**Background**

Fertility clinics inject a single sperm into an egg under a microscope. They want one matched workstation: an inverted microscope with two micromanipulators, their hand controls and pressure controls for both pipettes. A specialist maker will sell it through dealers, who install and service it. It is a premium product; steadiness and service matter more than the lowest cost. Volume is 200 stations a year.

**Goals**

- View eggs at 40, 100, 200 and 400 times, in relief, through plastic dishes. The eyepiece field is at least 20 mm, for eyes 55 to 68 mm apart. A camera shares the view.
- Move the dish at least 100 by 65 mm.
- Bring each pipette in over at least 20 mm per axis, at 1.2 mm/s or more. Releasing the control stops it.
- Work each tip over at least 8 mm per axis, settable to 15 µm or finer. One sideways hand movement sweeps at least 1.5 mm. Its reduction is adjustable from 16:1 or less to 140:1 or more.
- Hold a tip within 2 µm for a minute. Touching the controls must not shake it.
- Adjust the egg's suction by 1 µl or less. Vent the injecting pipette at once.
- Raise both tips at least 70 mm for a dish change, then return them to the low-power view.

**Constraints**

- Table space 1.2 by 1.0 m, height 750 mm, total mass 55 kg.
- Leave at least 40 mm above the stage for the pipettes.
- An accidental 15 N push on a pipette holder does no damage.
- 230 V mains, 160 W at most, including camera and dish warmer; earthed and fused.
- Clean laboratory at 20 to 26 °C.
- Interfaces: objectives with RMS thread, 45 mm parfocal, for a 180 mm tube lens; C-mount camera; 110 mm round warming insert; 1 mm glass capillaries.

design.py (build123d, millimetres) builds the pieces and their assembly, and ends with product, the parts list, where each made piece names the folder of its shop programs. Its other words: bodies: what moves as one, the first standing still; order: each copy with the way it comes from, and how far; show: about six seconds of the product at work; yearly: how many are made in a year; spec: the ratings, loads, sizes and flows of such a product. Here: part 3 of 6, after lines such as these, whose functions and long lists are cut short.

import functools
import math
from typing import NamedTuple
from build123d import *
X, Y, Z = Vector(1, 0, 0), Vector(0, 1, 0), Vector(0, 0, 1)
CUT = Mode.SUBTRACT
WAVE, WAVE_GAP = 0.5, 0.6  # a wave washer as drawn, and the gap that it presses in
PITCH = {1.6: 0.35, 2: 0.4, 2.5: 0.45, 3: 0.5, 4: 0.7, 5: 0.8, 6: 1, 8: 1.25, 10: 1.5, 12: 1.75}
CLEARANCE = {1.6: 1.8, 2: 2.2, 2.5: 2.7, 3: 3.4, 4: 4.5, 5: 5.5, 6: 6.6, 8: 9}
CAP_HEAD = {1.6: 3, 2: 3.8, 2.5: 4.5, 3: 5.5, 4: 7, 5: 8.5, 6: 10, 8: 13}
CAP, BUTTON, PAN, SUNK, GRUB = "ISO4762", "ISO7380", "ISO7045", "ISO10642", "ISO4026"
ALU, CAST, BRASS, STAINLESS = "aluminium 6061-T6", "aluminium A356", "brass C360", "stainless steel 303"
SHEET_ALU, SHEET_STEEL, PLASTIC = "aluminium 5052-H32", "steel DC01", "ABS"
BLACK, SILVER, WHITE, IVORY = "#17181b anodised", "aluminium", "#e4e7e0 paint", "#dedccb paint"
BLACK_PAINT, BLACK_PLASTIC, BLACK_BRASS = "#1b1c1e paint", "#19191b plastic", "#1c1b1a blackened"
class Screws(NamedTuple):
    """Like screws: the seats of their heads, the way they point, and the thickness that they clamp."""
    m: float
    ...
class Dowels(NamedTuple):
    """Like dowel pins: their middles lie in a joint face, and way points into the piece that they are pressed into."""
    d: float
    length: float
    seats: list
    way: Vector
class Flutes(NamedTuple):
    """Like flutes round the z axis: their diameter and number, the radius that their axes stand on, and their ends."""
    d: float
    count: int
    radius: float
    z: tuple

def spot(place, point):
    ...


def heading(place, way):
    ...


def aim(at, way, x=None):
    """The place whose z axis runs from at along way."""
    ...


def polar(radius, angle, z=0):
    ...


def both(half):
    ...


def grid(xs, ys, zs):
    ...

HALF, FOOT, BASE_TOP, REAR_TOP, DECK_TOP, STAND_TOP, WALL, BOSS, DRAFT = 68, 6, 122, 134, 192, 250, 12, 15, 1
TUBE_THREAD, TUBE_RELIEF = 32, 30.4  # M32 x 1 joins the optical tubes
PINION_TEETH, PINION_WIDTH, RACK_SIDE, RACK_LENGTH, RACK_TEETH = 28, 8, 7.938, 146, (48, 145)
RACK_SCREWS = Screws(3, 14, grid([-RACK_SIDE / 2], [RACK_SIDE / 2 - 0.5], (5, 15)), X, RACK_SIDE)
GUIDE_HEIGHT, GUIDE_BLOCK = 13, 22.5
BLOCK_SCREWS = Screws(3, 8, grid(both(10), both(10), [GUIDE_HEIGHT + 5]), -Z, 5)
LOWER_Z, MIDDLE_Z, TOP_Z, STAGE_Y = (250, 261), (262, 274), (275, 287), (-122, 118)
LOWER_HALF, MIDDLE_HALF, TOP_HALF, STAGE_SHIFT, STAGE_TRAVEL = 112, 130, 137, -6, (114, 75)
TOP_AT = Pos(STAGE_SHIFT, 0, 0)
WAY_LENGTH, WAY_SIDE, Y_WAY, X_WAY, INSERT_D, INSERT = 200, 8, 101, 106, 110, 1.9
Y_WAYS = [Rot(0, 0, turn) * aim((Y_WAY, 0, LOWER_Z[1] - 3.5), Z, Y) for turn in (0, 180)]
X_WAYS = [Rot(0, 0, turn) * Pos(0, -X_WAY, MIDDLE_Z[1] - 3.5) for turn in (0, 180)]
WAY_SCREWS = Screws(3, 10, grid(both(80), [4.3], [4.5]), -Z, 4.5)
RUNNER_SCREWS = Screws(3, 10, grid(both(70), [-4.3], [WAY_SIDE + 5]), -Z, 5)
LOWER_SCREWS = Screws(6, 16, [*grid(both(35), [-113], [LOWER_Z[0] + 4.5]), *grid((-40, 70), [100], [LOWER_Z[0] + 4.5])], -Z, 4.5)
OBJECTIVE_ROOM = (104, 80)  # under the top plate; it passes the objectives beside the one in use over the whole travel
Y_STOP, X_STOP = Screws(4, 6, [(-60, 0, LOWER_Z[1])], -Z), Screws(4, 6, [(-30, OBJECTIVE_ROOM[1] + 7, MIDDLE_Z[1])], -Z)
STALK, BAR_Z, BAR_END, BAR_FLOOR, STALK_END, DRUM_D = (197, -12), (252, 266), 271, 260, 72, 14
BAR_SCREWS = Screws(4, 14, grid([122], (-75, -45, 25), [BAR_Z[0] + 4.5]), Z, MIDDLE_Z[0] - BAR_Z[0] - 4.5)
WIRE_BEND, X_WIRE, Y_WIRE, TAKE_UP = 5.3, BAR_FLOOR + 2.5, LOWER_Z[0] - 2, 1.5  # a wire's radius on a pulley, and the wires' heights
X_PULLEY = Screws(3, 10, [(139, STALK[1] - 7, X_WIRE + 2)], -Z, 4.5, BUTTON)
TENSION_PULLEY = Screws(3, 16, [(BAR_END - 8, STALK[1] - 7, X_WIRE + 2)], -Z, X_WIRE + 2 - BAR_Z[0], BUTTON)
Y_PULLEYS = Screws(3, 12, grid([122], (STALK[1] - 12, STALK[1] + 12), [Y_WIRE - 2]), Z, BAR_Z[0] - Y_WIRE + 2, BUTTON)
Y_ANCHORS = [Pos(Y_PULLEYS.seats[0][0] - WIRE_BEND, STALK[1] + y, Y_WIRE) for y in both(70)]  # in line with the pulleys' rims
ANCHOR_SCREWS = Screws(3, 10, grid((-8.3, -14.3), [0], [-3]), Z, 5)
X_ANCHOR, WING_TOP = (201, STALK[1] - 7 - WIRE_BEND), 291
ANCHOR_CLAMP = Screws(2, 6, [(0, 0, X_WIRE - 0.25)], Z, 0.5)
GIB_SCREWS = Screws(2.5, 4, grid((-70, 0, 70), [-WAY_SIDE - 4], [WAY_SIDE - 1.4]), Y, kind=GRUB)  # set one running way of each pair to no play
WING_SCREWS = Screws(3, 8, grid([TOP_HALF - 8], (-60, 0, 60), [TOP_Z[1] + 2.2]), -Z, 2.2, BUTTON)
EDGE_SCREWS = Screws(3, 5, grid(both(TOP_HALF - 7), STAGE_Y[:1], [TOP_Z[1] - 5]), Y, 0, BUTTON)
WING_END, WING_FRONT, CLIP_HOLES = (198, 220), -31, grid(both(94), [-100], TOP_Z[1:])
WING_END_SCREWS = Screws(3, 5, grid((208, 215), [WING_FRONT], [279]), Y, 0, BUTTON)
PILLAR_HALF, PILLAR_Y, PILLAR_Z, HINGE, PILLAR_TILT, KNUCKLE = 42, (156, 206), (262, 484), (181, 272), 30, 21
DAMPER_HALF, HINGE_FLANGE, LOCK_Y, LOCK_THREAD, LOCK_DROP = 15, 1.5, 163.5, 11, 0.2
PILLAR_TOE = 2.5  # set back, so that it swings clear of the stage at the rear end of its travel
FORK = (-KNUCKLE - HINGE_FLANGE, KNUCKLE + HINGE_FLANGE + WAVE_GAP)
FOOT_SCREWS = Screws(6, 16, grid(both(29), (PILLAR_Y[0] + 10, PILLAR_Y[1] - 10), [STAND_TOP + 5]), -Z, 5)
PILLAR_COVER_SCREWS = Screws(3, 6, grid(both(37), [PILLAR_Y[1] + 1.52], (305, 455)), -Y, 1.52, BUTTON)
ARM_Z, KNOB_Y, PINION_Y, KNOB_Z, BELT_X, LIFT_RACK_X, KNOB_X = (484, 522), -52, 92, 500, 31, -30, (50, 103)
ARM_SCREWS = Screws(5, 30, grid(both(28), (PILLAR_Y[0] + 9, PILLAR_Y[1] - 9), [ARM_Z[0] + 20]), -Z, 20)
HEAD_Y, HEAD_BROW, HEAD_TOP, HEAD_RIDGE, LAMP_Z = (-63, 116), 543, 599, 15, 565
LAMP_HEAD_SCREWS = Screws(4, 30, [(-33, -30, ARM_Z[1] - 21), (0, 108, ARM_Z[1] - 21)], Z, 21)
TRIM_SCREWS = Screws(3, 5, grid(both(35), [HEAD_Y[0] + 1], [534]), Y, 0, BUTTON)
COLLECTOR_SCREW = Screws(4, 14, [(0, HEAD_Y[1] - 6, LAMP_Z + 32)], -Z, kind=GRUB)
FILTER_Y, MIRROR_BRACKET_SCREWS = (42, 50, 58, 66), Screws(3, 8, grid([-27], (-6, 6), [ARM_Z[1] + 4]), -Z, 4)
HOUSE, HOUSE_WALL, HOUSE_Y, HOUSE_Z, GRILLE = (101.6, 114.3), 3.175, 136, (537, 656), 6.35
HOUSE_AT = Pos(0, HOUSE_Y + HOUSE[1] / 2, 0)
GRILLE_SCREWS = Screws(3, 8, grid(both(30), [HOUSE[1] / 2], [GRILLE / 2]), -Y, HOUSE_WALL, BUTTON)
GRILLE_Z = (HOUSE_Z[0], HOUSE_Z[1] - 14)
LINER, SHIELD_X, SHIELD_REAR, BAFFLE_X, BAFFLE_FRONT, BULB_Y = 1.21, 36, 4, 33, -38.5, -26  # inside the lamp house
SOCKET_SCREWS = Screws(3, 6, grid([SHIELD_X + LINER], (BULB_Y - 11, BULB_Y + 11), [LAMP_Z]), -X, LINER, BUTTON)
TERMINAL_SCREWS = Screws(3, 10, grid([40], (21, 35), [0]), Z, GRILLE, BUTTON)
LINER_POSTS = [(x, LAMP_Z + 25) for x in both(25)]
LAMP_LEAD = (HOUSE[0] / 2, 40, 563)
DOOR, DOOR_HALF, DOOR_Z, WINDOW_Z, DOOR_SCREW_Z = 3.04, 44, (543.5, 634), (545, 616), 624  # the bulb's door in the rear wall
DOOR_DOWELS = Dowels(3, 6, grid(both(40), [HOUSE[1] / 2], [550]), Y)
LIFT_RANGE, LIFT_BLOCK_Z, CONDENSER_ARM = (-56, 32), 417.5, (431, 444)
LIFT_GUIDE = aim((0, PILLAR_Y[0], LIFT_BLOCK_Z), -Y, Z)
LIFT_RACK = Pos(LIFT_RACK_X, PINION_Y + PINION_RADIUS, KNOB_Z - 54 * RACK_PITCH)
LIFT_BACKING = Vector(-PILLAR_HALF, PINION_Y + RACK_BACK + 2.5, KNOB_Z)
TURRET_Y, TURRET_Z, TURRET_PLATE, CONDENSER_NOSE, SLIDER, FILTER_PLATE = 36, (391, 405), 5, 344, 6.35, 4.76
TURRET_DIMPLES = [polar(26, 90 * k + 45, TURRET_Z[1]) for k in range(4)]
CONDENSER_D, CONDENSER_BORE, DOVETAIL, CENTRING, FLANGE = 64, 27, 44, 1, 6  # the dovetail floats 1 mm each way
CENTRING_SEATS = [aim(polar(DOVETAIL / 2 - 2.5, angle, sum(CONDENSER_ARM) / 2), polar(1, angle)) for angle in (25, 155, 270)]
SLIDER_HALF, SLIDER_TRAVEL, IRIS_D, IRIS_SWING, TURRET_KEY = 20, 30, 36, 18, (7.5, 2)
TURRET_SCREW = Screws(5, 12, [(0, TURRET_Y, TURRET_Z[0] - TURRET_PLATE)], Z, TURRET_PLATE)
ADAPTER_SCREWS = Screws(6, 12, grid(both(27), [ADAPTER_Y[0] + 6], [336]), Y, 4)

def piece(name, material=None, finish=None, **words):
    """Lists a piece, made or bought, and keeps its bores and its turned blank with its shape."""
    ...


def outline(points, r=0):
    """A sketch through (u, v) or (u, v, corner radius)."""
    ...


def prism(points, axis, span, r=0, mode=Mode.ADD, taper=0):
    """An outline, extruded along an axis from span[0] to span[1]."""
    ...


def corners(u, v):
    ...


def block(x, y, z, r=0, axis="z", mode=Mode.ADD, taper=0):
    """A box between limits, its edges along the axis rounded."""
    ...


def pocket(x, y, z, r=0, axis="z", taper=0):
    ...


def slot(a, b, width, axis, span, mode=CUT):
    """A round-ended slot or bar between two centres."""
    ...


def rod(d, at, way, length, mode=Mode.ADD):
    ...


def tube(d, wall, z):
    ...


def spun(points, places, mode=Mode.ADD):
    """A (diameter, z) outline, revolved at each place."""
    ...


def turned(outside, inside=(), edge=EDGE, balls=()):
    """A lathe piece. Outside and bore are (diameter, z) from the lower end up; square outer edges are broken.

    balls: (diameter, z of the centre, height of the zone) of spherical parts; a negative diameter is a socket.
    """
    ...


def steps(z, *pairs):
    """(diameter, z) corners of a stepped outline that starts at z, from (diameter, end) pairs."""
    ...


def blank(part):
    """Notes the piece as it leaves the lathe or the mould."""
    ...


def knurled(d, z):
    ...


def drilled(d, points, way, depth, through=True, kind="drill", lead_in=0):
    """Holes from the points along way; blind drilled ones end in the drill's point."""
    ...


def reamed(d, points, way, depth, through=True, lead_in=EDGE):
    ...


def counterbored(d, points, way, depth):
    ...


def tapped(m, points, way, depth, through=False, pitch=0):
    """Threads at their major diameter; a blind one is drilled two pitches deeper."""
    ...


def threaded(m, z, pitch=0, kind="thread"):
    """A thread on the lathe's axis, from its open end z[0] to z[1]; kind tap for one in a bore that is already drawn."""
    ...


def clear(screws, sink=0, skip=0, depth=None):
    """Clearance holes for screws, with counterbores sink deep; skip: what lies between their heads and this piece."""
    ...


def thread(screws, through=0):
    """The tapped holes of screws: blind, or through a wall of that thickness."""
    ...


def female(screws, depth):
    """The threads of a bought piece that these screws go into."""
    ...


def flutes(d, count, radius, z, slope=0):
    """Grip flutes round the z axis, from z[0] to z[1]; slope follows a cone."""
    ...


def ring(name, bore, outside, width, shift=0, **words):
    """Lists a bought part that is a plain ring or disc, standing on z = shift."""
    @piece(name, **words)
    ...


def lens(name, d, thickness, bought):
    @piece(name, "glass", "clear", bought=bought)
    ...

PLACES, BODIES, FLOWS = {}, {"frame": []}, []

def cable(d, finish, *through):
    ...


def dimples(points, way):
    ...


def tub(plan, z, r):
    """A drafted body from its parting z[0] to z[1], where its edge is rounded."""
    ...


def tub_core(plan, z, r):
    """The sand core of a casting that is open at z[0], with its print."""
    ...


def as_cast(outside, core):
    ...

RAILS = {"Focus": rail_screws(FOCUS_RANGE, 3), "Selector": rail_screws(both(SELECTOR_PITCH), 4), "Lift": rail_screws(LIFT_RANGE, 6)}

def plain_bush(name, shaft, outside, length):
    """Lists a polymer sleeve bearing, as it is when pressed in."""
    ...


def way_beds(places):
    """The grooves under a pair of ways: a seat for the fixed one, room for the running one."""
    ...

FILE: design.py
def way_roofs(places, wall):
    """The same over them. The second running way lies against three screws in a wall of that thickness."""
    add(places[1] * Solid.make_box(400, 2, 9, Plane((-200, -8.3, -1))), mode=CUT)
    gibs = GIB_SCREWS.on(places[1])
    if wall > GIB_SCREWS.length:
        counterbored(CLEARANCE[gibs.m], [p - gibs.way * (wall - gibs.length) for p in gibs.seats], gibs.way, wall - gibs.length - 2)
    mouth = min(wall - gibs.length, 2)
    tapped(gibs.m, [p - gibs.way * mouth for p in gibs.seats], gibs.way, mouth + gibs.length - 0.3, True)
    for place in places:
        add(place * Solid.make_box(400, 17, 9, Plane((-200, -8, -1))), mode=CUT)
        add(place * Solid.make_box(400, 9, 9, Plane((-200, 0, -0.5))), mode=CUT)
        clear(RUNNER_SCREWS.on(place), 3.5)


@piece("Lower plate", ALU, BLACK)
def make_lower_plate():
    with BuildPart() as part:
        block(both(LOWER_HALF), both(128), LOWER_Z, 3)
        pocket((-24, 89), both(60), LOWER_Z, 12)
        way_beds(Y_WAYS)
        clear(LOWER_SCREWS, 6.5)
        thread(Y_STOP, 11)
        for place in Y_ANCHORS:
            thread(ANCHOR_SCREWS.on(place), 7)
    return part.part


def stop_slot(screw, travel, axis, z):
    """The groove whose ends meet a stop screw's head."""
    x, y, _ = screw.seats[0]
    ends = [(x + t, y) if axis == "x" else (x, y + t) for t in both(travel / 2 - 0.5)]
    slot(*ends, CAP_HEAD[screw.m] + 1, "z", (z, z + screw.m))


@piece("Middle plate", ALU, BLACK)
def make_middle_plate():
    with BuildPart() as part:
        block(both(MIDDLE_HALF), STAGE_Y, MIDDLE_Z, 3)
        pocket((-20, 89), both(92), MIDDLE_Z, 12)
        way_beds(X_WAYS)
        way_roofs(Y_WAYS, MIDDLE_HALF - Y_WAY - WAY_SIDE)
        stop_slot(Y_STOP, STAGE_TRAVEL[1], "y", MIDDLE_Z[0])
        thread(X_STOP, 12)
        thread(BAR_SCREWS, 12)
    return part.part

@piece("Top plate", ALU, BLACK)
def make_top_plate():
    with BuildPart() as part:
        block(both(TOP_HALF), STAGE_Y, TOP_Z, 3)
        pocket(both(OBJECTIVE_ROOM[0]), both(OBJECTIVE_ROOM[1]), (TOP_Z[0], TOP_Z[1] - INSERT - 1.5), 12)  # room for the objectives
        rod(INSERT_D + 0.2, (0, 0, TOP_Z[1]), -Z, INSERT, CUT)  # 110 mm stage insert
        rod(INSERT_D - 6, (0, 0, TOP_Z[1]), -Z, 12, CUT)
        slot((0, INSERT_D / 2 - 5), (0, INSERT_D / 2 + 4), 20, "z", (TOP_Z[0], TOP_Z[1]))  # a finger lifts the insert here
        way_roofs(X_WAYS, STAGE_Y[1] - X_WAY - WAY_SIDE)
        stop_slot(X_STOP, STAGE_TRAVEL[0], "x", TOP_Z[0])
        thread(WING_SCREWS)
        thread(EDGE_SCREWS)
        tapped(3, CLIP_HOLES, -Z, 4)  # for specimen clips
    return part.part


WARM_PLATE = "glass warming plate for 110 mm stage openings, 37 C, 24 V 10 W, with sensor and thermal fuse"


@piece("Stage insert", SHEET_ALU, BLACK, bought=WARM_PLATE)
def make_stage_insert():
    with BuildPart() as part:
        rod(INSERT_D - 0.2, (0, 0, TOP_Z[1]), -Z, INSERT)
        pocket(both(30), both(30), (TOP_Z[1] - 1, TOP_Z[1]), 4)
        pocket(both(27.5), both(27.5), (TOP_Z[1] - INSERT, TOP_Z[1]), 4)
    return part.part


@piece("Stage glass", "glass", "clear", bought=WARM_PLATE)
def make_stage_glass():
    with BuildPart() as part:
        block(both(29.95), both(29.95), (TOP_Z[1] - 1, TOP_Z[1]), 4)
    return part.part


@piece("Stage wing", ALU, BLACK)
def make_stage_wing():
    (edge, end), front, rear = WING_END, WING_FRONT, 30
    with BuildPart() as part:
        prism([(TOP_HALF - 15, -94), (edge, -94), (edge, front, 3.5), (end, front), (end, rear), (edge, rear, 3.5), (edge, 88), (TOP_HALF - 15, 88)], "z", (TOP_Z[0] + 1, WING_TOP), 2)
        pocket((edge, end), both(100), (WING_TOP - 3, WING_TOP))
        pocket((100, TOP_HALF + 0.2), both(100), (TOP_Z[0], TOP_Z[1]))
        block((edge, end), (front, rear), (BAR_Z[1] + 1, TOP_Z[0] + 1), 2)
        for y in (-55, -5, 45):
            slot((178, y), (186, y), 5, "z", (WING_TOP - 2, WING_TOP))
        clear(WING_SCREWS._replace(kind=CAP), WING_TOP - TOP_Z[1] - 2.2)
        reamed(4, [(*X_ANCHOR, BAR_Z[1] + 1)], Z, 10.5, False)
        thread(WING_END_SCREWS)
    return part.part


@piece("Wire anchor", STAINLESS, "stainless steel")  # its screw clamps both ends of the X wire
def make_wire_anchor():
    foot = X_WIRE + 0.25
    with BuildPart() as part:
        turned(steps(foot, (4.03, foot + 14)), edge=0.2)
        thread(ANCHOR_CLAMP)
    return part.part


@piece("Anchor block", ALU, BLACK)  # holds an end of the Y wire
def make_anchor_block():
    with BuildPart() as part:
        block((-18, 3), both(4), (-3, LOWER_Z[0] - Y_WIRE))
        clear(ANCHOR_SCREWS)
        drilled(2.2, [(0, -4, 0)], Y, 8)
    return part.part


@piece("Wire terminal", "stainless steel 304", "stainless steel", bought="swage stud terminal M2 x 20 for 0.5 mm wire rope",
       threads=[{"male": True, "d": 2, "pitch": PITCH[2], "from": (0, 0, -10), "to": (0, 0, 10)}])
def make_wire_terminal():
    with BuildPart() as part:
        turned(steps(-15, (1.6, -10), (2, 10)), steps(-15, (0.5, -11), (0, 10)))
    return part.part


def nut(m, flats, height):
    @piece(f"Nut M{m}", bought=f"ISO4032 M{m}")
    def make_nut():
        with BuildPart() as part:
            with BuildSketch():
                RegularPolygon(flats / 2, 6, major_radius=False)
                Circle(m / 2, mode=CUT)
            extrude(amount=height)
        return part.part


nut(2, 4, 1.6)
nut(3, 5.5, 2.4)
ring("Pulley spacer", 3.2, 5, 2, bought="steel spacer 3.2 x 5 x 2", finish="zinc steel")
ring("Wire pulley", 3, 10, 4, bought="ball bearing 623 with a wire groove, 3 x 10 x 4", finish="steel")
ring("Pulley washer", 3.2, 7, 0.5, bought="ISO7089 M3")
SLEEVE, SLEEVE_PITCH, STALK_TUBE, STALK_SHAFT = (9.525, 1.7), 0.794, (15.875, 2.4), 5  # the sleeve's thread is 3/8 inch x 32
SLEEVE_GROUND, TUBE_BUSH, SLEEVE_BUSH = 9.48, (11.906, 6.35), (7, 5)  # tube and shaft run in a bush at each end, clear of the drawn bores
plain_bush("Tube bush", SLEEVE[0], *TUBE_BUSH)
plain_bush("Sleeve bush", STALK_SHAFT, *SLEEVE_BUSH)


@piece("Stage bar", ALU, BLACK)
def make_stage_bar():
    y = STALK[1]
    with BuildPart() as part:
        prism([(LOWER_HALF + 2, -88), (207, -88), (207, y - 19, 5), (BAR_END, y - 19), (BAR_END, y + 13), (207, y + 13, 5), (207, 40), (LOWER_HALF + 2, 40)], "z", BAR_Z, 2)
        pocket((100, MIDDLE_HALF + 0.2), both(100), (MIDDLE_Z[0], BAR_Z[1]))
        pocket((MIDDLE_HALF + 2.5, BAR_END - 1.2), (y - 15.5, y + 10), (BAR_FLOOR, BAR_Z[1]), 4)
        tapped(SLEEVE[0], [(*STALK, BAR_FLOOR)], -Z, BAR_FLOOR - BAR_Z[0], True, SLEEVE_PITCH)
        clear(BAR_SCREWS, 4.5)
        thread(X_PULLEY, BAR_FLOOR - BAR_Z[0])
        x, y, _ = TENSION_PULLEY.seats[0]
        slot((x, y), (x + TAKE_UP, y), CLEARANCE[3], "z", (BAR_Z[0], BAR_FLOOR))  # the pulley is drawn out to tighten the X wire
        drilled(3, [(X_ANCHOR[0] + 30, X_ANCHOR[1], BAR_FLOOR)], -Z, BAR_FLOOR - BAR_Z[0])  # way to the anchor's screw
        thread(Y_PULLEYS, MIDDLE_Z[0] - BAR_Z[0])
    return part.part


Y_KNOB, X_KNOB, STALK_COLLAR, DRUM_TOP = (56, 80), (31, 56 - WAVE_GAP), 5, BAR_Z[1] + 0.7
SLEEVE_Z, STALK_TUBE_Z = (Y_KNOB[0], BAR_FLOOR + 0.5), (Y_KNOB[0] + 8, BAR_Z[0])


def bush_seats(bush, ends):
    for z, way in zip(ends, (Z, -Z)):
        reamed(bush[0], [Z * z], way, bush[1] + 0.5, False, 0)


def bushed(bench, name, bush, size, ends, body=None):
    """A tube with a bush pressed into each end, put on from below."""
    g = bench.aside(body=body)
    barrel = g.put(name)
    for z, way in zip(ends, (Z, -Z)):
        g.fix(bush, barrel, "press", -way, aim(Z * z, way), travel=size[1] + 2)
    bench.fit(g, name.lower(), -Z, 200)
    return barrel


@piece("Stalk sleeve", "stainless steel 304", "stainless steel")  # bears the tube outside and the shaft inside
def make_stalk_sleeve():
    with BuildPart() as part:
        spun([*steps(SLEEVE_Z[0], (SLEEVE_GROUND, BAR_Z[0]), (SLEEVE[0], SLEEVE_Z[1])), *steps(SLEEVE_Z[1], (SLEEVE[0] - 2 * SLEEVE[1], SLEEVE_Z[0]))], [Location()])
        threaded(SLEEVE[0], (SLEEVE_Z[1], BAR_Z[0]), SLEEVE_PITCH)
        bush_seats(SLEEVE_BUSH, SLEEVE_Z)
    return part.part


@piece("Stalk collar", BRASS, "brass")  # each knob's spring rubs on it, so that neither knob drags the other
def make_stalk_collar():
    with BuildPart() as part:
        turned(steps(Y_KNOB[0], (15, Y_KNOB[0] + STALK_COLLAR)), steps(Y_KNOB[0], (9.55, Y_KNOB[0] + STALK_COLLAR)), 0.2)
    return part.part


@piece("Stalk tube", ALU, BLACK)
def make_stalk_tube():
    with BuildPart() as part:
        add(tube(*STALK_TUBE, STALK_TUBE_Z))
        bush_seats(TUBE_BUSH, STALK_TUBE_Z)
    return part.part


@piece("Stalk shaft", "stainless steel 304", "stainless steel")  # from the X knob to its drum
def make_stalk_shaft():
    return tube(STALK_SHAFT, 0, (X_KNOB[0] + 3, DRUM_TOP))


DRUM_SCREW = Screws(2, 3, [(STALK_SHAFT / 2 + 3, 0, DRUM_TOP - 1.8)], -X, kind=GRUB)
Y_KNOB_SCREW = Screws(3, 4, [(STALK_TUBE[0] / 2 + 4, 0, Y_KNOB[1] - 7)], -X, kind=GRUB)
X_KNOB_SCREW = Screws(3, 6, [(STALK_SHAFT / 2 + 6, 0, X_KNOB[1] - 9)], -X, kind=GRUB)


@piece("Wire drum", BRASS, "brass")  # winds the X wire, whose wrap walks 1.3 mm in the groove
def make_wire_drum():
    with BuildPart() as part:
        turned(steps(BAR_FLOOR + 0.5, (DRUM_D + 2, X_WIRE - 1.35), (DRUM_D, X_WIRE + 1.35), (DRUM_D + 2, DRUM_TOP)), steps(BAR_FLOOR + 0.5, (STALK_SHAFT + 0.02, DRUM_TOP)), 0.2)
        tapped(2, [(DRUM_D / 2 + 1, 0, DRUM_TOP - 1.8)], -X, 6, True)
    return part.part


@piece("Stage Y knob", ALU, BLACK)
def make_stage_y_knob():
    with BuildPart() as part:
        turned([(27, Y_KNOB[0]), (27, Y_KNOB[1] - 3), (22, Y_KNOB[1])], steps(Y_KNOB[0], (16, Y_KNOB[0] + STALK_COLLAR + WAVE_GAP), (10, Y_KNOB[0] + 8), (15.95, Y_KNOB[1])), 0.6)
        flutes(4.2, 18, 14.8, (Y_KNOB[0] + 5, Y_KNOB[1]))
        tapped(3, [(13.5, 0, Y_KNOB[1] - 7)], -X, 6.5, True)
    return part.part


@piece("Stage X knob", ALU, BLACK)
def make_stage_x_knob():
    with BuildPart() as part:
        turned(steps(X_KNOB[0], (23, X_KNOB[1])), steps(X_KNOB[0], (0, X_KNOB[0] + 2.5), (STALK_SHAFT + 0.03, X_KNOB[1])), 1)
        flutes(4.2, 16, 12.8, (X_KNOB[0], X_KNOB[0] + 19))
        tapped(3, [(11.5, 0, X_KNOB[1] - 9)], -X, 9.5, True)
    return part.part


def stage(g):
    middle, top = g.at(body="middle plate"), g.at(TOP_AT, "top plate")
    g.put("Lower plate")
    g.screw(LOWER_SCREWS)
    y_stop = g.screw(Y_STOP)[0]
    for place, way in zip(Y_ANCHORS, (-Y, Y)):
        a = g.aside(place)
        a.put("Anchor block")
        stud = a.at(aim((0, 0, 0), way, X))
        stud.put("Wire terminal", -Z)
        stud.put("Nut M2", Z, Pos(0, 0, 4))
        stud.put("Nut M2", -Z, Pos(0, 0, -5.6))
        g.fit(a, f"wire anchor {len(PLACES['Anchor block'])}", X)
        g.at(place).screw(ANCHOR_SCREWS)
    for place in Y_WAYS:
        g.at(place).unit("Fixed way", "Running way", "middle plate", Z)
        g.at(place).screw(WAY_SCREWS)
    plate = middle.put("Middle plate")
    for place in Y_WAYS:
        middle.at(place).screw(RUNNER_SCREWS)
    middle.at(Y_WAYS[1]).screw(GIB_SCREWS, sunk=20)
    x_stop = middle.screw(X_STOP)[0]
    b = middle.aside()
    bar = b.put("Stage bar")
    for screws, washer in ((X_PULLEY, "Pulley washer"), (TENSION_PULLEY, "Pulley washer"), (Y_PULLEYS, "Pulley spacer")):
        for p in screws.seats:
            b.put(washer, -screws.way, aim(Vector(p) + screws.way * 4, screws.way))
            b.put("Wire pulley", -screws.way, aim(p, screws.way))
        b.screw(screws)
    b.put("Nut M3", -Z, aim((*TENSION_PULLEY.seats[0][:2], BAR_Z[0]), -Z))
    s = b.at(Pos(*STALK))
    sleeve = bushed(s, "Stalk sleeve", "Sleeve bush", SLEEVE_BUSH, SLEEVE_Z)
    s.join(sleeve, bar, "glue")  # screwed in with thread lock
    bushed(s, "Stalk tube", "Tube bush", TUBE_BUSH, STALK_TUBE_Z, "stage y knob")
    y_knob = s.put("Stage Y knob", -Z, body="stage y knob")
    s.screw(Y_KNOB_SCREW, "stage y knob")
    y_spring = s.put("Wave spring 10", -Z, Pos(0, 0, Y_KNOB[0] + STALK_COLLAR))
    collar = s.fix("Stalk collar", sleeve, "glue", -Z)
    d = s.aside(body="stage x knob")
    d.put("Stalk shaft")
    d.put("Wire drum")
    d.screw(DRUM_SCREW, sunk=2)
    s.fit(d, "stalk shaft", Z, 240)
    x_spring = s.put("Wave spring 5", -Z, Pos(0, 0, X_KNOB[1]), "stage x knob")
    s.put("Stage X knob", -Z, body="stage x knob")
    s.screw(X_KNOB_SCREW, "stage x knob")
    middle.fit(b, "stalk group", X, 100)
    middle.screw(BAR_SCREWS, sunk=6)
    for place in X_WAYS:
        middle.step([middle.copy("Fixed way", place), top.copy("Running way", place)], Z)
        middle.at(place).screw(WAY_SCREWS)
    cover = top.put("Top plate")
    for place in X_WAYS:
        top.at(place).screw(RUNNER_SCREWS)
    top.at(X_WAYS[1]).screw(GIB_SCREWS)
    w = top.aside()
    w.fix("Wire anchor", w.put("Stage wing"), "press", -Z, Pos(*X_ANCHOR))
    w.at(Pos(*X_ANCHOR)).screw(ANCHOR_CLAMP)
    top.fit(w, "wing", Z)
    for screws in (WING_SCREWS, WING_END_SCREWS, EDGE_SCREWS):
        top.screw(screws)
    insert, glass = top.step([top.copy("Stage insert"), top.copy("Stage glass")], Z)
    top.join(glass, insert, "glue")
    top.join(insert, cover, "rests")
    y_range, x_range = both(STAGE_TRAVEL[1] / 2), [v - STAGE_SHIFT for v in both(STAGE_TRAVEL[0] / 2)]
    g.joint("stage y", "slide", "middle plate", (0, 0, MIDDLE_Z[0]), Y, y_range)
    middle.joint("stage x", "slide", "top plate", (0, 0, TOP_Z[0]), X, x_range)
    g.stops("stage y", y_range, (y_stop, plate))
    g.stops("stage x", x_range, (x_stop, cover))
    x_feed, y_feed = math.radians(DRUM_D / 2), math.radians(STALK_TUBE[0] / 2)
    s.joint("stage y knob", "hinge", "stage y knob", (0, 0, STALK_END), Z, [v / y_feed for v in y_range], holds_by=[y_spring, y_knob])
    s.joint("stage x knob", "hinge", "stage x knob", (0, 0, STALK_END), Z, [v / x_feed for v in x_range], holds_by=[x_spring, collar])
    # Each wire is wrapped on its drum and runs parallel to the travel. The terminals' nuts tighten the Y wire, the outer pulley the X wire
    g.couple("stage y", "stage y knob", None, ratio=y_feed, cable=True)
    g.couple("stage x", "stage x knob", None, ratio=x_feed, cable=True)
    for sense, (x, y, _), anchor in zip((-1, 1), Y_PULLEYS.seats, Y_ANCHORS):
        cable(0.5, "steel", s.end((0, sense * 8.2, Y_WIRE), -X, "stage y knob"), middle.end((x, y - sense * WIRE_BEND, Y_WIRE), -X),
              middle.end((x - WIRE_BEND, y, Y_WIRE), Y * sense), g.end(anchor.position - Y * sense * 14, Y * sense))
    for sense, (x, y, _) in zip((-1, 1), X_PULLEY.seats + TENSION_PULLEY.seats):
        cable(0.5, "steel", s.end((0, 7.3, X_WIRE), X * sense, "stage x knob"), middle.end((x, y + WIRE_BEND, X_WIRE), X * sense), middle.end((x + sense * WIRE_BEND, y, X_WIRE), -Y),
              middle.end((x, y - WIRE_BEND, X_WIRE), -X * sense), top.end((X_ANCHOR[0] + sense * 1.3, X_ANCHOR[1], X_WIRE)))
    cable(1.5, "black plastic", top.end((0, INSERT_D / 2, TOP_Z[1] - 1), Y), top.end((0, INSERT_D / 2 + 14, TOP_Z[1] + 1.5), Y), top.end((-30, 100, TOP_Z[1] + 1), -X),
          top.end((-TOP_HALF - 4, 104, TOP_Z[1] + 1), -X), g.end((-215, 130, 200)), g.end((-190, 200, 3)), g.end((-220, 270, 3)))


# ---------------------------------------------------------------- Pillar, lamp and condenser

@piece("Pillar foot", ALU, BLACK)
def make_pillar_foot():
    y, z = HINGE
    with BuildPart() as part:
        block(both(PILLAR_HALF), PILLAR_Y, (STAND_TOP, PILLAR_Z[0]))
        prism([(LOCK_Y - 5.5, PILLAR_Z[0]), (y + 12, PILLAR_Z[0]), (y + 12, z + 12, 11.9), (LOCK_Y - 5.5, z + 12, 8)], "x", both(KNUCKLE))
        reamed(16, [(KNUCKLE, y, z)], -X, 2 * KNUCKLE, lead_in=0)
        reamed(3, [(KNUCKLE, LOCK_Y, z - LOCK_DROP)], -X, 4, False, 0.6)  # it lies lower than the lock screw, whose cone so draws the pillar down on its stop
        clear(FOOT_SCREWS, 7)
    return part.part


@piece("Pillar", ALU, BLACK_PAINT)
def make_pillar():
    (y, z), (front, rear), (low, top), tilt = HINGE, PILLAR_Y, PILLAR_Z, math.radians(PILLAR_TILT)
    heel = y + (z - low) * math.tan(tilt / 2)
    with BuildPart() as part:
        prism([(front, z), (front + PILLAR_TOE, low), (heel, low, z - low), (rear, low + (rear - heel) * math.tan(tilt)), (rear, top), (front, top)], "x", both(PILLAR_HALF))
        pocket(FORK, PILLAR_Y, (low - 10, z + 18), 5, "y")
        pocket(both(32), (front + 36, rear), (300, 460), 10, "y")
        reamed(7.98, [(PILLAR_HALF, y, z)], -X, 2 * PILLAR_HALF)
        counterbored(CLEARANCE[5], [(PILLAR_HALF, LOCK_Y, z)], -X, PILLAR_HALF - FORK[1] - LOCK_THREAD)
        tapped(5, [(FORK[1] + LOCK_THREAD, LOCK_Y, z)], -X, LOCK_THREAD, True)
        for screws in (ARM_SCREWS, ADAPTER_SCREWS, PILLAR_COVER_SCREWS, *[s.on(LIFT_GUIDE) for s in RAILS["Lift"]]):
            thread(screws)
    return part.part


ring("Hinge pin", 0, 8, 80, bought="ISO2338 8x80")
DAMPER = "rotary damper 16 x 30, knurled case, hollow rotor, 3 N m"  # it takes half of the 6.4 N m with which the pillar comes down, and bears none of its weight
ring("Hinge damper", 12.05, 16.03, 2 * DAMPER_HALF, -DAMPER_HALF, bought=DAMPER, finish="steel")
ring("Damper rotor", 7.98, 12, 2 * DAMPER_HALF, -DAMPER_HALF, bought=DAMPER, finish="steel")
ring("Disc spring", 8.2, 16, WAVE_GAP, bought=f"disc spring DIN 2093 C16, 16 x 8.2 x 0.4, free height 0.9, 140 N at {WAVE_GAP}", material="spring steel", finish="blackened steel", flexible=True)


@piece("Hinge bush", "phosphor bronze", "bronze")  # the two bear the hinge pin; the disc spring keeps the pillar's left ear on the left one's flange
def make_hinge_bush():
    with BuildPart() as part:
        turned(steps(DAMPER_HALF + 0.2, (16.03, KNUCKLE), (19, KNUCKLE + HINGE_FLANGE)), steps(DAMPER_HALF + 0.2, (8.03, KNUCKLE + HINGE_FLANGE)), 0.2)
    return part.part


LOCK_TIP = KNUCKLE - 0.9


@piece("Pillar lock", STAINLESS, "blackened steel")
def make_pillar_lock():
    head = PILLAR_HALF + 2
    with BuildPart() as part:
        turned([(2, LOCK_TIP), *steps(LOCK_TIP + 1.5, (5, head - 2), (3.9, head), (12, head + 8))])
        threaded(5, (LOCK_TIP + 1.5, head - 2))
        knurled(12, (head, head + 8))
    return part.part


@piece("Pillar cover", SHEET_ALU, BLACK_PAINT)
def make_pillar_cover():
    with BuildPart() as part:
        block(both(PILLAR_HALF), (PILLAR_Y[1], PILLAR_Y[1] + 1.52), (296, 464), 3, "y")
        clear(PILLAR_COVER_SCREWS)
    return part.part


@piece("Lamp arm", ALU, BLACK_PAINT)  # pockets for belt and pinion
def make_lamp_arm():
    low, top = ARM_Z
    with BuildPart() as part:
        prism([(-PILLAR_HALF, -66, 4), (0, -75, 140), (PILLAR_HALF, -66, 4), (PILLAR_HALF, PILLAR_Y[1], 8), (-PILLAR_HALF, PILLAR_Y[1], 8)], "z", ARM_Z)
        prism([(-80, low), (PILLAR_Y[1], low), (PILLAR_Y[1], top, 10), (-80, top)], "x", both(PILLAR_HALF), mode=Mode.INTERSECT)
        drilled(46, [(0, 0, low)], Z, top - low - 6, kind="flat")
        counterbored(40, [(0, 0, top)], -Z, 6)
        pocket((BELT_X - 4.5, BELT_X + 8), (KNOB_Y - 13.5, PINION_Y + 13.5), (KNOB_Z - 10, top), 5)  # belt
        pocket((LIFT_RACK_X - 7, LIFT_RACK_X + 12), (PINION_Y - 10, PINION_Y + 25), ARM_Z, 4.5)  # pinion and rack
        reamed(4.98, [LIFT_BACKING], X, 33, False)
        for y in (KNOB_Y, PINION_Y):
            reamed(8.03, [(PILLAR_HALF, y, KNOB_Z)], -X, 2 * PILLAR_HALF)
        for y in FILTER_Y:
            slot((-20, y), (20, y), FILTER_PLATE + 0.5, "z", (top - 8, top))
        clear(ARM_SCREWS, top - low - 20)
        clear(LAMP_HEAD_SCREWS, top - low - 21)
        thread(MIRROR_BRACKET_SCREWS)
    return part.part


ring("Knob shaft", 0, 8, 160, bought="ground shaft 8 h6 x 160", material="stainless steel 304", finish="steel")
ring("Pinion shaft", 0, 8, 84, bought="ground shaft 8 h6 x 84", material="stainless steel 304", finish="steel")
PULLEY_D = 12.22
PULLEY_SCREW = Screws(3, 4, [(8, 0, 5.75)], -X, kind=GRUB)


@piece("Belt pulley", finish="aluminium", bought="GT2 pulley, 20 teeth, bore 8", material=ALU, threads=female(PULLEY_SCREW, 4))
def make_belt_pulley():
    with BuildPart() as part:
        turned(steps(-4.4, (16, -3.5), (PULLEY_D, 3.5), (16, 7.9)), steps(-4.4, (8, 7.9)), 0.2)
        thread(PULLEY_SCREW, 5)
    return part.part


@piece("Belt", "rubber CR", "black rubber", bought="GT2 belt, 164 teeth, 6 wide")
def make_belt():
    with BuildPart() as part:
        for width, mode in ((PULLEY_D + 2, Mode.ADD), (PULLEY_D, CUT)):
            slot((KNOB_Y, KNOB_Z), (PINION_Y, KNOB_Z), width, "x", (BELT_X - 3, BELT_X + 3), mode)
    return part.part


LIFT_KNOB_SCREW = Screws(4, 6, [(10, 0, KNOB_X[0] + 5.5)], -X, kind=GRUB)


@piece("Knob hub", ALU, BLACK)  # presses the wave spring that keeps the condenser's height
def make_knob_hub():
    root, start = PILLAR_HALF + WAVE_GAP, KNOB_X[0]
    with BuildPart() as part:
        turned(steps(root - 0.4, (17.8, root), (24, start), (25.6, start + 10)), steps(root - 0.4, (8.03, start + 10)))
        tapped(4, [(12.8, 0, LIFT_KNOB_SCREW.seats[0][2])], -X, 9.8, True)
    return part.part


@piece("Condenser knob", PLASTIC, BLACK_PLASTIC)
def make_condenser_knob():
    start, end = KNOB_X
    with BuildPart() as part:
        spun([(33, start), (27, end, 1.2), (0, end), (0, end - 3), (21, end - 3, 1.5), (24.8, start + 10), (25.8, start + 10), (26, start)], [Location()])
        flutes(3, 22, 17.1, (start + 2, end + 1), -3.2)
        blank(part)
        drilled(4.5, [(16.5, 0, LIFT_KNOB_SCREW.seats[0][2])], -X, 4.5)
    return part.part


def head_casting():
    """The lamp head; its roof slopes down to the brow."""
    def shell(form, plan, wall):
        with BuildPart() as body:
            add(form(plan, (ARM_Z[1] - 2, HEAD_TOP - wall), 0))
            drop = 1.25 * wall
            prism([(HEAD_Y[0] - 14, HEAD_BROW - drop - 10), (HEAD_RIDGE + 14, HEAD_TOP - drop + 10), (HEAD_Y[0] - 14, HEAD_TOP + 10)], "x", both(50), mode=CUT)
        return body.part

    x, front, rear = PILLAR_HALF - 5, HEAD_Y[0] + 9, HEAD_Y[1] - 14
    room = outline([(-24, front), (x, front), (x, rear), (-21, rear), (-21, HEAD_Y[1] - 5), (-x, HEAD_Y[1] - 5), (-x, -20), (-24, -20)], 4)
    return shell(tub, outline(corners(both(PILLAR_HALF), HEAD_Y), 3), 0), shell(tub_core, room, 5)


@piece("Lamp head", CAST, BLACK_PAINT)
def make_lamp_head():
    with BuildPart() as part:
        as_cast(*head_casting())
        pocket(both(100), both(200), (500, ARM_Z[1]))
        pocket(both(50), (HEAD_Y[0] - 1, HEAD_Y[0] + 18), (ARM_Z[1] - 1, ARM_Z[1] + 6))  # iris lever
        pocket((-26, 50), (FILTER_Y[0] - 4, FILTER_Y[-1] + 4), (HEAD_TOP - 24, HEAD_TOP + 1), 4)
        counterbored(46, [(0, HEAD_Y[1], LAMP_Z)], -Y, 2)
        drilled(40, [(0, HEAD_Y[1] - 2, LAMP_Z)], -Y, 15, kind="flat")
        tapped(4, [(0, HEAD_Y[1] - 6, HEAD_TOP)], -Z, HEAD_TOP - LAMP_Z - 19, True)
        counterbored(6.5, [Vector(p) - Y for p in TRIM_SCREWS.seats], Y, 1)
        thread(TRIM_SCREWS)
        thread(LAMP_HEAD_SCREWS)
    return part.part


FIELD_IRIS, FIELD_SWING = "iris diaphragm 40 mm, 1.5 to 28 open, with lever", (0, 40)


def iris_case(d, opening, z, lever):
    """A ring with a groove at the height lever, in which the lever's ring turns."""
    with BuildPart() as part:
        turned(steps(z[0], (d, lever - 1.05), (d - 4.1, lever + 1.05), (d, z[1])), steps(z[0], (opening, z[1])), 0)
    return part.part


@piece("Field iris", finish="blackened steel", bought=FIELD_IRIS, grams=20)
def make_field_iris():
    return iris_case(39.9, 28, (-6, 5), 3)


@piece("Field lever", finish="blackened steel", bought=FIELD_IRIS, grams=5)
def make_field_lever():
    with BuildPart() as part:
        add(tube(39.9, 2, (2, 4)))
        slot((-8, -17.8), (-22, -52), 3, "z", (2, 4), Mode.ADD)
        rod(3, (-21, -52, 3), -X, 30)
        rod(5.6, (-46, -52, 3), -X, 9)
    return part.part


LAMP_MIRROR = Pos(0, 0, LAMP_Z) * Rot(-135, 0, 0)


@piece("Mirror bracket", ALU, BLACK)  # turns the lamp's beam down
def make_mirror_bracket():
    low = ARM_Z[1]
    back = [spot(LAMP_MIRROR, (0, y, z)) for y, z in ((11, -2), (-11, -2), (-11, -6), (11, -6))]
    with BuildPart() as part:
        block((-31, -21), (-12, 10), (low, low + 4))
        prism([(-12, low), (10, low), (back[1].Y, back[1].Z), (back[2].Y, back[2].Z), (back[3].Y, back[3].Z)], "x", (-23.5, -20.5))
        prism([(p.Y, p.Z) for p in back], "x", (-21, 11))
        clear(MIRROR_BRACKET_SCREWS)
    return part.part


@piece("Filter holder", SHEET_ALU, BLACK)
def make_filter_holder():
    with BuildPart() as part:
        prism([(-20, ARM_Z[1] - 8), (20, ARM_Z[1] - 8), (23, LAMP_Z), (23, HEAD_TOP - 22), (40, HEAD_TOP - 22), (40, HEAD_TOP - 1), (-23, HEAD_TOP - 1), (-23, LAMP_Z)], "y", both(FILTER_PLATE / 2), 1)
        rod(38.2, (0, -3, LAMP_Z), Y, 6, CUT)
    return part.part


ring("Filter", 0, 37.9, 2, bought="heat-absorbing or daylight filter 38 mm", material="glass", finish="clear")


COLLECTOR = aim((0, HEAD_Y[1] - 2, LAMP_Z), Y, Z)
COLLECTOR_END, LENS_RING = HOUSE_AT.position.Y + BULB_Y - 14 - COLLECTOR.position.Y, 27
LENS_FACE = COLLECTOR_END - 3


@piece("Collector", ALU, BLACK)  # lens tube between lamp house and head; the head's screw stands in its seat
def make_collector():
    gap = HOUSE_Y - HEAD_Y[1] + 2
    with BuildPart() as part:
        turned(steps(-12, (39.95, 0), (45, gap), (TUBE_RELIEF, gap + 2), (TUBE_THREAD, gap + 10), (TUBE_RELIEF, COLLECTOR_END)),
               steps(-12, (28, 10), (23, LENS_FACE - 3.35), (25.2, LENS_FACE - 2.2), (LENS_RING - 1, LENS_FACE - 0.2), (LENS_RING, COLLECTOR_END)))
        threaded(TUBE_THREAD, (gap + 10, gap + 2), 1)
        threaded(LENS_RING, (COLLECTOR_END, LENS_FACE - 0.2), 1, "tap")
        counterbored(4.1, [(20, 0, COLLECTOR_SCREW.seats[0][1] - COLLECTOR.position.Y)], -X, 2)
    return part.part


lens("Collector lens", 25, 3, "aspheric collector lens 25 mm, f 18, borosilicate")
ring("Lens ring", 22.5, LENS_RING, 2.5, bought="lens retaining ring M27 x 1", material=ALU, finish=BLACK,
     threads=[{"male": True, "d": LENS_RING, "pitch": 1, "from": (0, 0, 0), "to": (0, 0, 2.5)}])


@piece("Collector nut", ALU, BLACK)
def make_collector_nut():
    with BuildPart() as part:
        turned(steps(0, (41, 6)), steps(0, (TUBE_THREAD, 6)))
        threaded(TUBE_THREAD, (6, 0), 1, "tap")
        knurled(41, (0, 6))
    return part.part


def post_screws(length, y, way, grip):
    return Screws(3, length, [(x, y, z) for x, z in LINER_POSTS], way, grip, BUTTON)


HOUSE_ROOM = HOUSE[1] / 2 - HOUSE_WALL
SHIELD_POST, BAFFLE_POST = 8, 55
SHIELD_FRONT = SHIELD_POST - HOUSE_ROOM
BAFFLE_BACK = HOUSE[1] / 2 - BAFFLE_POST
SHIELD_SCREWS, BAFFLE_SCREWS = post_screws(6, -HOUSE[1] / 2, Y, HOUSE_WALL), post_screws(6, BAFFLE_BACK - LINER, Y, LINER)
DOOR_SCREWS = post_screws(8, HOUSE[1] / 2 + DOOR, -Y, DOOR)
REFLECTOR_SCREW = Screws(3, 5, [(0, BAFFLE_BACK, LAMP_Z)], -Y, LINER, BUTTON)


# Shield and baffle shut the bulb in: no ray reaches the house's walls or its slots, and air rises between them and the walls.
# Baffle and reflector stand on the door and come out with it, which lays the bulb open
@piece("Heat shield", "stainless steel 304", "stainless steel")
def make_heat_shield():
    with BuildPart() as part:
        channel(both(SHIELD_X + LINER), (SHIELD_FRONT, SHIELD_REAR), (LAMP_Z - 20, LAMP_Z + 57), "z", LINER)
        drilled(TUBE_RELIEF + 1.6, [(0, SHIELD_FRONT, LAMP_Z)], Y, LINER)
        drilled(8, [(SHIELD_X + LINER, BULB_Y, LAMP_Z)], -X, LINER)  # the socket's leads
        clear(SOCKET_SCREWS)
        clear(SHIELD_SCREWS, skip=HOUSE_WALL + SHIELD_POST, depth=LINER)
    return part.part


@piece("Light baffle", "stainless steel 304", "stainless steel")
def make_light_baffle():
    with BuildPart() as part:
        channel((LAMP_Z - 17, LAMP_Z + 47), (BAFFLE_BACK, BAFFLE_FRONT), both(BAFFLE_X), "x", LINER, True)
        clear(BAFFLE_SCREWS)
        clear(REFLECTOR_SCREW)
    return part.part


@piece("Reflector", ALU, "chrome", bought="concave lamp reflector 26 mm, R 18, M3", threads=female(REFLECTOR_SCREW.seen_from(aim((0, BULB_Y, LAMP_Z), Y)), 4.5))
def make_reflector():
    """Its centre of curvature, the origin, lies in the filament."""
    back = BAFFLE_BACK - LINER - BULB_Y
    with BuildPart() as part:
        rod(26, Z * 13, Z, back - 13)
        Sphere(18, mode=CUT)
        rod(3, Z * back, -Z, 4.5, CUT)
    return part.part


HOUSE_R = 6

@piece("Lamp house", "aluminium 6063-T6", BLACK_PAINT)  # a length of rectangular tube
def make_lamp_house():
    x, y = HOUSE[0] / 2, HOUSE[1] / 2
    with BuildPart() as part:
        block(both(x), both(y), HOUSE_Z, HOUSE_R)
        pocket(both(x - HOUSE_WALL), both(y - HOUSE_WALL), HOUSE_Z, HOUSE_R - HOUSE_WALL)
        drilled(TUBE_THREAD + 0.2, [(0, -y, LAMP_Z)], Y, HOUSE_WALL, kind="flat")
        for z in GRILLE_Z:
            clear(GRILLE_SCREWS.on(Pos(0, 0, z)))
        clear(SHIELD_SCREWS)
        drilled(10, [LAMP_LEAD], -X, HOUSE_WALL)
        pocket(both(BAFFLE_X + 3), (y - HOUSE_WALL, y), WINDOW_Z, 3.5, "y")
        drilled(DOOR_DOWELS.d + 0.1, DOOR_DOWELS.seats, -Y, HOUSE_WALL)
        drilled(5.4, [(0, y, DOOR_SCREW_Z)], -Y, HOUSE_WALL)  # clinch nut
    return part.part


@piece("Lamp door", SHEET_ALU, BLACK_PAINT)  # two pins locate it and one screw, which needs a key, holds it
def make_lamp_door():
    y = HOUSE[1] / 2
    with BuildPart() as part:
        block(both(DOOR_HALF), (y, y + DOOR), DOOR_Z, 4, "y")
        reamed(DOOR_DOWELS.d - 0.02, DOOR_DOWELS.seats, Y, DOOR, lead_in=0)
        drilled(CLEARANCE[4], [(0, y, DOOR_SCREW_Z)], Y, DOOR)
        clear(DOOR_SCREWS)
    return part.part


@piece("Clinch nut", bought="CLINCH M4")
def make_clinch_nut():
    with BuildPart() as part:
        turned(steps(-0.9, (5.4, 0), (7.9, 2)), steps(-0.9, (4, 2)), 0)
    return part.part


@piece("Lamp grille", SHEET_ALU, BLACK)  # air passes in below and out above
def make_lamp_grille():
    with BuildPart() as part:
        block(both(HOUSE[0] / 2 - HOUSE_WALL - 0.5), (HOUSE_WALL + 1 - HOUSE[1] / 2, HOUSE[1] / 2 - HOUSE_WALL), (0, GRILLE), 3)
        for y in range(-42, 43, 14):
            slot((-36, y), (36, y), 7, "z", (0, GRILLE))
        thread(GRILLE_SCREWS)
        clear(TERMINAL_SCREWS)
    return part.part


@piece("Lamp socket", finish="white ceramic", bought="ceramic lamp socket G6.35, 24 V 10 A", grams=14, threads=female(SOCKET_SCREWS, 6))
def make_lamp_socket():
    with BuildPart() as part:
        block((SHIELD_X - 14, SHIELD_X), (BULB_Y - 16, BULB_Y + 16), (LAMP_Z - 8, LAMP_Z + 8), 4, "x")
        thread(SOCKET_SCREWS)
        for z in both(3.175):
            rod(1, (SHIELD_X - 14, BULB_Y, LAMP_Z + z), X, 8, CUT)
    return part.part


TERMINAL_X, TERMINAL_Y = (34.5, 45.5), (16, 46)


@piece("Lamp terminal", finish="white ceramic", bought="ceramic terminal block, 2 poles, 16 A", grams=14, threads=female(TERMINAL_SCREWS, 4.4))  # stands in the incoming air, and keeps the rubber cord out of the heat
def make_lamp_terminal():
    with BuildPart() as part:
        block(TERMINAL_X, TERMINAL_Y, (GRILLE, 32), 2, "x")
        thread(TERMINAL_SCREWS)
    return part.part


@piece("Halogen bulb", "glass", "clear", bought="halogen bulb 12 V 100 W, G6.35")
def make_halogen_bulb():
    with BuildPart() as part:
        block(both(5.5), both(2), (0, 10))
        spun([(0, 10), (11, 10, 2), (11, 34, 5), (0, 34)], [Location()])
        for x in both(3.175):
            rod(1, (x, 0, 0), -Z, 7.5)
    return part.part


def grommet(name, hole, bore, wall):
    @piece(name, "rubber EPDM", "black rubber", bought=f"rubber strain-relief grommet, hole {hole}, gripping a cable of {bore}")
    def make_grommet():
        with BuildPart() as part:
            turned(steps(-wall - 1.5, (hole + 2, -wall), (hole, 0), (hole + 3, 3)), steps(-wall - 1.5, (bore, 3)))
        return part.part


grommet("Lamp grommet", 10, 7, HOUSE_WALL)


@piece("Condenser carriage", ALU, BLACK)
def make_condenser_carriage():
    back, rack = PILLAR_Y[0] - GUIDE_HEIGHT, LIFT_RACK.position
    face, lug = rack.X + RACK_SIDE / 2, (rack.Y - 6, rack.Y + 14)
    with BuildPart() as part:
        with BuildSketch(Plane.XY.offset(CONDENSER_ARM[0])) as plan:
            add(outline([(22, 0), (22, back), (-22, back), (-22, lug[1] + 4, 8), (face, lug[1]), (face, lug[0]), (-22, lug[0] - 4, 8), (-22, 0)]))
            Circle(33)
            fillet(plan.vertices().filter_by_position(Axis.Y, 20, 30), 8)
        extrude(amount=CONDENSER_ARM[1] - CONDENSER_ARM[0])
        block(both(22), (back - 9, back), (LIFT_BLOCK_Z - 15, CONDENSER_ARM[1]))
        block((face, -15), lug, (rack.Z, CONDENSER_ARM[0]))
        drilled(DOVETAIL + 2 * CENTRING, [Z * CONDENSER_ARM[1]], -Z, CONDENSER_ARM[1] - CONDENSER_ARM[0], kind="flat")
        pocket(both(17), (36, back - 9), (CONDENSER_ARM[0] + 4, CONDENSER_ARM[1]), 3.5)
        clear(LIFT_SCREWS)
        thread(RACK_SCREWS.on(LIFT_RACK))
        for seat in CENTRING_SEATS:
            tapped(4, [spot(seat, Z * (35.5 - DOVETAIL / 2))], heading(seat, -Z), 33.3 - DOVETAIL / 2 - CENTRING, True)
        y = CONDENSER_KEY.seats[0][1]
        slot((0, y - CENTRING), (0, y + CENTRING), CONDENSER_KEY.d + 0.05, "z", (CONDENSER_ARM[0], CONDENSER_ARM[0] + 4.5))
    return part.part


LIFT_SCREWS = BLOCK_SCREWS.on(LIFT_GUIDE * Pos(0, 0, 4))._replace(length=12, grip=9)
PLATE_TOP = TURRET_Z[1] + WAVE_GAP + TURRET_PLATE


BODY_TOP = CONDENSER_ARM[0] - FLANGE
SLIDER_Z = BODY_TOP - SLIDER - 0.1
IRIS_Z = SLIDER_Z - 6
CONDENSER_SCREWS = Screws(3, 20, grid(both(13), both(24.5), [CONDENSER_ARM[0] - 4]), -Z, CONDENSER_ARM[0] - 4 - PLATE_TOP)
CONDENSER_KEY = Dowels(4, 8, [(0, 28, CONDENSER_ARM[0])], -Z)  # keeps the condenser from turning
SLIDER_STOP = Dowels(3, 8, [(-14, 1.8 - SLIDER_HALF, SLIDER_Z)], -Z)
SLIDER_DETENT = aim((0, SLIDER_HALF, SLIDER_Z + SLIDER / 2), -Y)
MOUNT_TOP, POLARISER_SEAT, POLARISER_GROOVE = 453, 34, 31.5
POLARISER_KEEPER = Screws(2, 4, [(0, POLARISER_GROOVE / 2 + 4.2, MOUNT_TOP - 5)], -Y, kind=GRUB)


@piece("Condenser mount", ALU, BLACK)
def make_condenser_mount():
    """A ring dovetail: the tips of two centring screws and a plunger carry it by its cone, and draw its flange up against the carriage."""
    z, neck = sum(CONDENSER_ARM) / 2, DOVETAIL - 6
    with BuildPart() as part:
        turned([*steps(BODY_TOP, (CONDENSER_D, CONDENSER_ARM[0]), (DOVETAIL, z - 2.5), (neck, z)), *steps(z + 3, (DOVETAIL, MOUNT_TOP - 3), (41, MOUNT_TOP))],
               steps(BODY_TOP, (CONDENSER_BORE, MOUNT_TOP - 10), (POLARISER_SEAT, MOUNT_TOP)))
        tapped(2, [(0, DOVETAIL / 2, POLARISER_KEEPER.seats[0][2])], -Y, (DOVETAIL - POLARISER_SEAT) / 2 + 0.2, True)
        clear(CONDENSER_SCREWS, 4, depth=FLANGE - 4)
        reamed(CONDENSER_KEY.d - 0.02, CONDENSER_KEY.seats, -Z, FLANGE)
    return part.part


@piece("Polariser ring", ALU, BLACK)
def make_polariser_ring():
    """Turned against the slits' polarising strips, it sets the contrast. The keeper's tip runs in its lower groove; an O-ring in the upper one holds the setting."""
    d, z, top = POLARISER_SEAT - 0.06, POLARISER_KEEPER.seats[0][2], MOUNT_TOP + 9
    with BuildPart() as part:
        turned(steps(MOUNT_TOP - 9.5, (d, z - 1.05), (POLARISER_GROOVE, z + 1.05), (d, z + 2.2), (POLARISER_GROOVE, z + 4.2), (d, MOUNT_TOP), (DOVETAIL, top)),
               steps(MOUNT_TOP - 9.5, (CONDENSER_BORE, top - 5), (38, top)), 0.2)
        knurled(DOVETAIL, (MOUNT_TOP, top))
    return part.part


@piece("Centring screw", STAINLESS, "blackened steel")
def make_centring_screw():
    with BuildPart() as part:
        turned([(1, 0), *steps(1.5, (4, 17), (3.1, 18.5), (10, 26))])
        threaded(4, (1.5, 17))
        knurled(10, (18.5, 26))
    return part.part


@piece("Centring plunger", finish="blackened steel", bought="spring plunger M4 x 15 with pointed pin, 2.5 mm stroke, 20 to 40 N",
       threads=[{"male": True, "d": 4, "pitch": PITCH[4], "from": (0, 0, 1.5), "to": (0, 0, 15)}])
def make_centring_plunger():
    with BuildPart() as part:
        turned([(1, 0), (4, 1.5), (4, 15)])
    return part.part


@piece("Condenser body", ALU, BLACK)
def make_condenser_body():
    """Holds the aperture iris, and guides the filter's slider over it."""
    fan = [tuple(polar(r, angle - 90))[:2] for r, angle in ((12, -IRIS_SWING - 14), (40, -IRIS_SWING - 2.2), (40, IRIS_SWING + 2.2), (12, IRIS_SWING + 14))]
    with BuildPart() as part:
        turned(steps(PLATE_TOP - TURRET_PLATE + 0.5, (TUBE_THREAD - 0.04, PLATE_TOP), (CONDENSER_D, BODY_TOP)), steps(PLATE_TOP - TURRET_PLATE + 0.5, (CONDENSER_BORE, IRIS_Z), (IRIS_D, BODY_TOP)))
        pocket(both(40), both(SLIDER_HALF + 0.05), (SLIDER_Z, BODY_TOP))
        prism(fan, "z", (IRIS_Z + 1.5, BODY_TOP), mode=CUT)
        clear(CONDENSER_SCREWS, skip=FLANGE - 4)
        reamed(SLIDER_STOP.d - 0.02, SLIDER_STOP.seats, -Z, SLIDER_STOP.length / 2 + 1, False, 0)
        tapped(4, [(0, CONDENSER_D / 2, SLIDER_DETENT.position.Z)], -Y, CONDENSER_D / 2 - SLIDER_HALF, True)
    return part.part


APERTURE_IRIS = "iris diaphragm 36 mm, 1.5 to 25 open, with lever"


@piece("Aperture iris", finish="blackened steel", bought=APERTURE_IRIS, grams=12)
def make_aperture_iris():
    return iris_case(IRIS_D - 0.1, 25, (0, 5.5), 3)


@piece("Aperture lever", finish="blackened steel", bought=APERTURE_IRIS, grams=3)
def make_aperture_lever():
    with BuildPart() as part:
        add(tube(IRIS_D - 0.1, 2, (2, 4)))
        block(both(1.5), (-38, 1 - IRIS_D / 2), (2, 4))
        rod(5, (0, -37, 3), -Y, 6)
    return part.part


@piece("Filter slider", ALU, BLACK)
def make_filter_slider():
    """Pushed in, it holds the green filter in the beam; drawn out, an open hole."""
    z, (x, y, _), pin = (SLIDER_Z, SLIDER_Z + SLIDER), SLIDER_STOP.seats[0], SLIDER_STOP.d / 2
    with BuildPart() as part:
        block((-50, 46), both(SLIDER_HALF), z, 2)
        pocket((x - pin, x + SLIDER_TRAVEL + pin), (-SLIDER_HALF - 5, y + pin + 0.3), z, pin + 0.2)  # the notch's ends meet the stop pin
        counterbored(CONDENSER_BORE + 1, [Z * z[1]], -Z, 3)
        drilled(CONDENSER_BORE - 1, grid((0, SLIDER_TRAVEL), [0], z[1:]), -Z, SLIDER, kind="flat")
        slot((-45, -12), (-45, 12), 4, "z", (z[1] - 1.5, z[1]))  # finger grip
        dimples([SLIDER_DETENT.position + X * x for x in (0, SLIDER_TRAVEL)], -Y)
    return part.part


ring("Polariser", 0, 37.9, 2, bought="linear polarising filter 38 mm", material="glass", finish="clear")
ring("Green filter", 0, CONDENSER_BORE + 0.9, 2, bought="green interference filter 28 mm", material="glass", finish="clear")
# Each slit is imaged on the modulator of the objective of its power, which gives relief contrast
SLITS = {"Slit 40x": (9.5, 3.5), "Slit 10x": (4, 1.5), "Slit 20x": (6.5, 2.5), "Slit 4x": (1.6, 0.6)}
SLIT_D, CELL_SEAT, CELL_FLOOR, CELL_CONE, CELL_HEIGHT, CELL_KEYS = 30, 38, TURRET_Z[0] + 3, 3.5, 10.5, both(40)
for slit, (offset, width) in SLITS.items():
    @piece(slit, finish="blackened steel", bought=f"relief contrast slit {SLIT_D} mm with polarising strip, for the {slit[5:]} objective", grams=4)
    def make_slit(offset=offset, width=width):
        with BuildPart() as part:
            rod(SLIT_D - 0.1, (0, 0, 0), Z, 2)
            pocket((offset - width / 2, offset + width / 2), both(min(offset, 7)), (0, 2))
        return part.part


# A cell's x points out of the turret. Two screws and a plunger bear on its cone: they centre it by 1 mm each way and hold it down
SLIT_SEATS = [Rot(0, 0, 90 * k) * Pos(TURRET_Y, 0, CELL_FLOOR) for k in (0, 2, 3, 1)]
CELL_SCREWS = [Screws(3, 10, [polar(26.64, angle, CELL_CONE)], -polar(1, angle), kind=GRUB) for angle in CELL_KEYS]
CELL_PLUNGER_AT, CELL_PLUNGER = aim((-16, 0, CELL_CONE), -X), "smooth spring plunger 5 x 8 with pointed pin, 2.5 mm stroke, 4 to 8 N"
SLIT_CELL_D, CELL_RIM = CELL_SEAT - 2, CELL_CONE + 2.8
CELL_NOTCHES = Flutes(2.2, 24, SLIT_CELL_D / 2 + 0.2, (CELL_RIM, CELL_HEIGHT))


@piece("Slit cell", BRASS, BLACK_BRASS)
def make_slit_cell():
    """A pin, put through the guard into the notches of its rim, turns it until the slit lies along its objective's modulator."""
    with BuildPart() as part:
        turned([(SLIT_CELL_D, 0), (SLIT_CELL_D, 1), *steps(CELL_CONE, (SLIT_CELL_D - 5, CELL_RIM), (SLIT_CELL_D, CELL_HEIGHT))], steps(0, (CONDENSER_BORE, CELL_HEIGHT - 2), (SLIT_D, CELL_HEIGHT)), 0.2)
        flutes(*CELL_NOTCHES)
    return part.part


@piece("Cell plunger", finish="stainless steel", bought=CELL_PLUNGER)
def make_cell_plunger():
    with BuildPart() as part:
        turned(steps(3.5, (4.94, 11.5)), steps(3.5, (3.05, 9), (0, 11.5)), 0.2)
    return part.part


@piece("Cell plunger pin", finish="steel", bought=CELL_PLUNGER)
def make_cell_plunger_pin():
    with BuildPart() as part:
        turned([(1, 0), (3, 1), (3, 6)], edge=0)
    return part.part


def turret_plate(z):
    slot((0, 0), (0, TURRET_Y), 66, "z", (z, z + TURRET_PLATE), Mode.ADD)


def turret_key(play, mode):
    """The tongue on the post's end, which locates the lower plate and its lens."""
    width, depth = TURRET_KEY
    slot((0, TURRET_Y - 2.1), (0, TURRET_Y + 2.1), width + play, "z", (TURRET_Z[0] - depth - 5 * play, TURRET_Z[0]), mode)


@piece("Upper turret plate", ALU, BLACK)
def make_upper_turret_plate():
    with BuildPart() as part:
        turret_plate(PLATE_TOP - TURRET_PLATE)
        drilled(TUBE_THREAD, [Z * PLATE_TOP], -Z, TURRET_PLATE, kind="flat")
        rod(11.95, (0, TURRET_Y, TURRET_Z[0]), Z, TURRET_Z[1] - TURRET_Z[0] + 1)
        turret_key(0, Mode.ADD)
        thread(TURRET_SCREW._replace(grip=TURRET_PLATE - TURRET_KEY[1]))
        thread(CONDENSER_SCREWS, TURRET_PLATE)
        tapped(4, [TURRET_DIMPLES[0] + Vector(0, TURRET_Y, WAVE_GAP + TURRET_PLATE)], -Z, TURRET_PLATE, True)
    return part.part
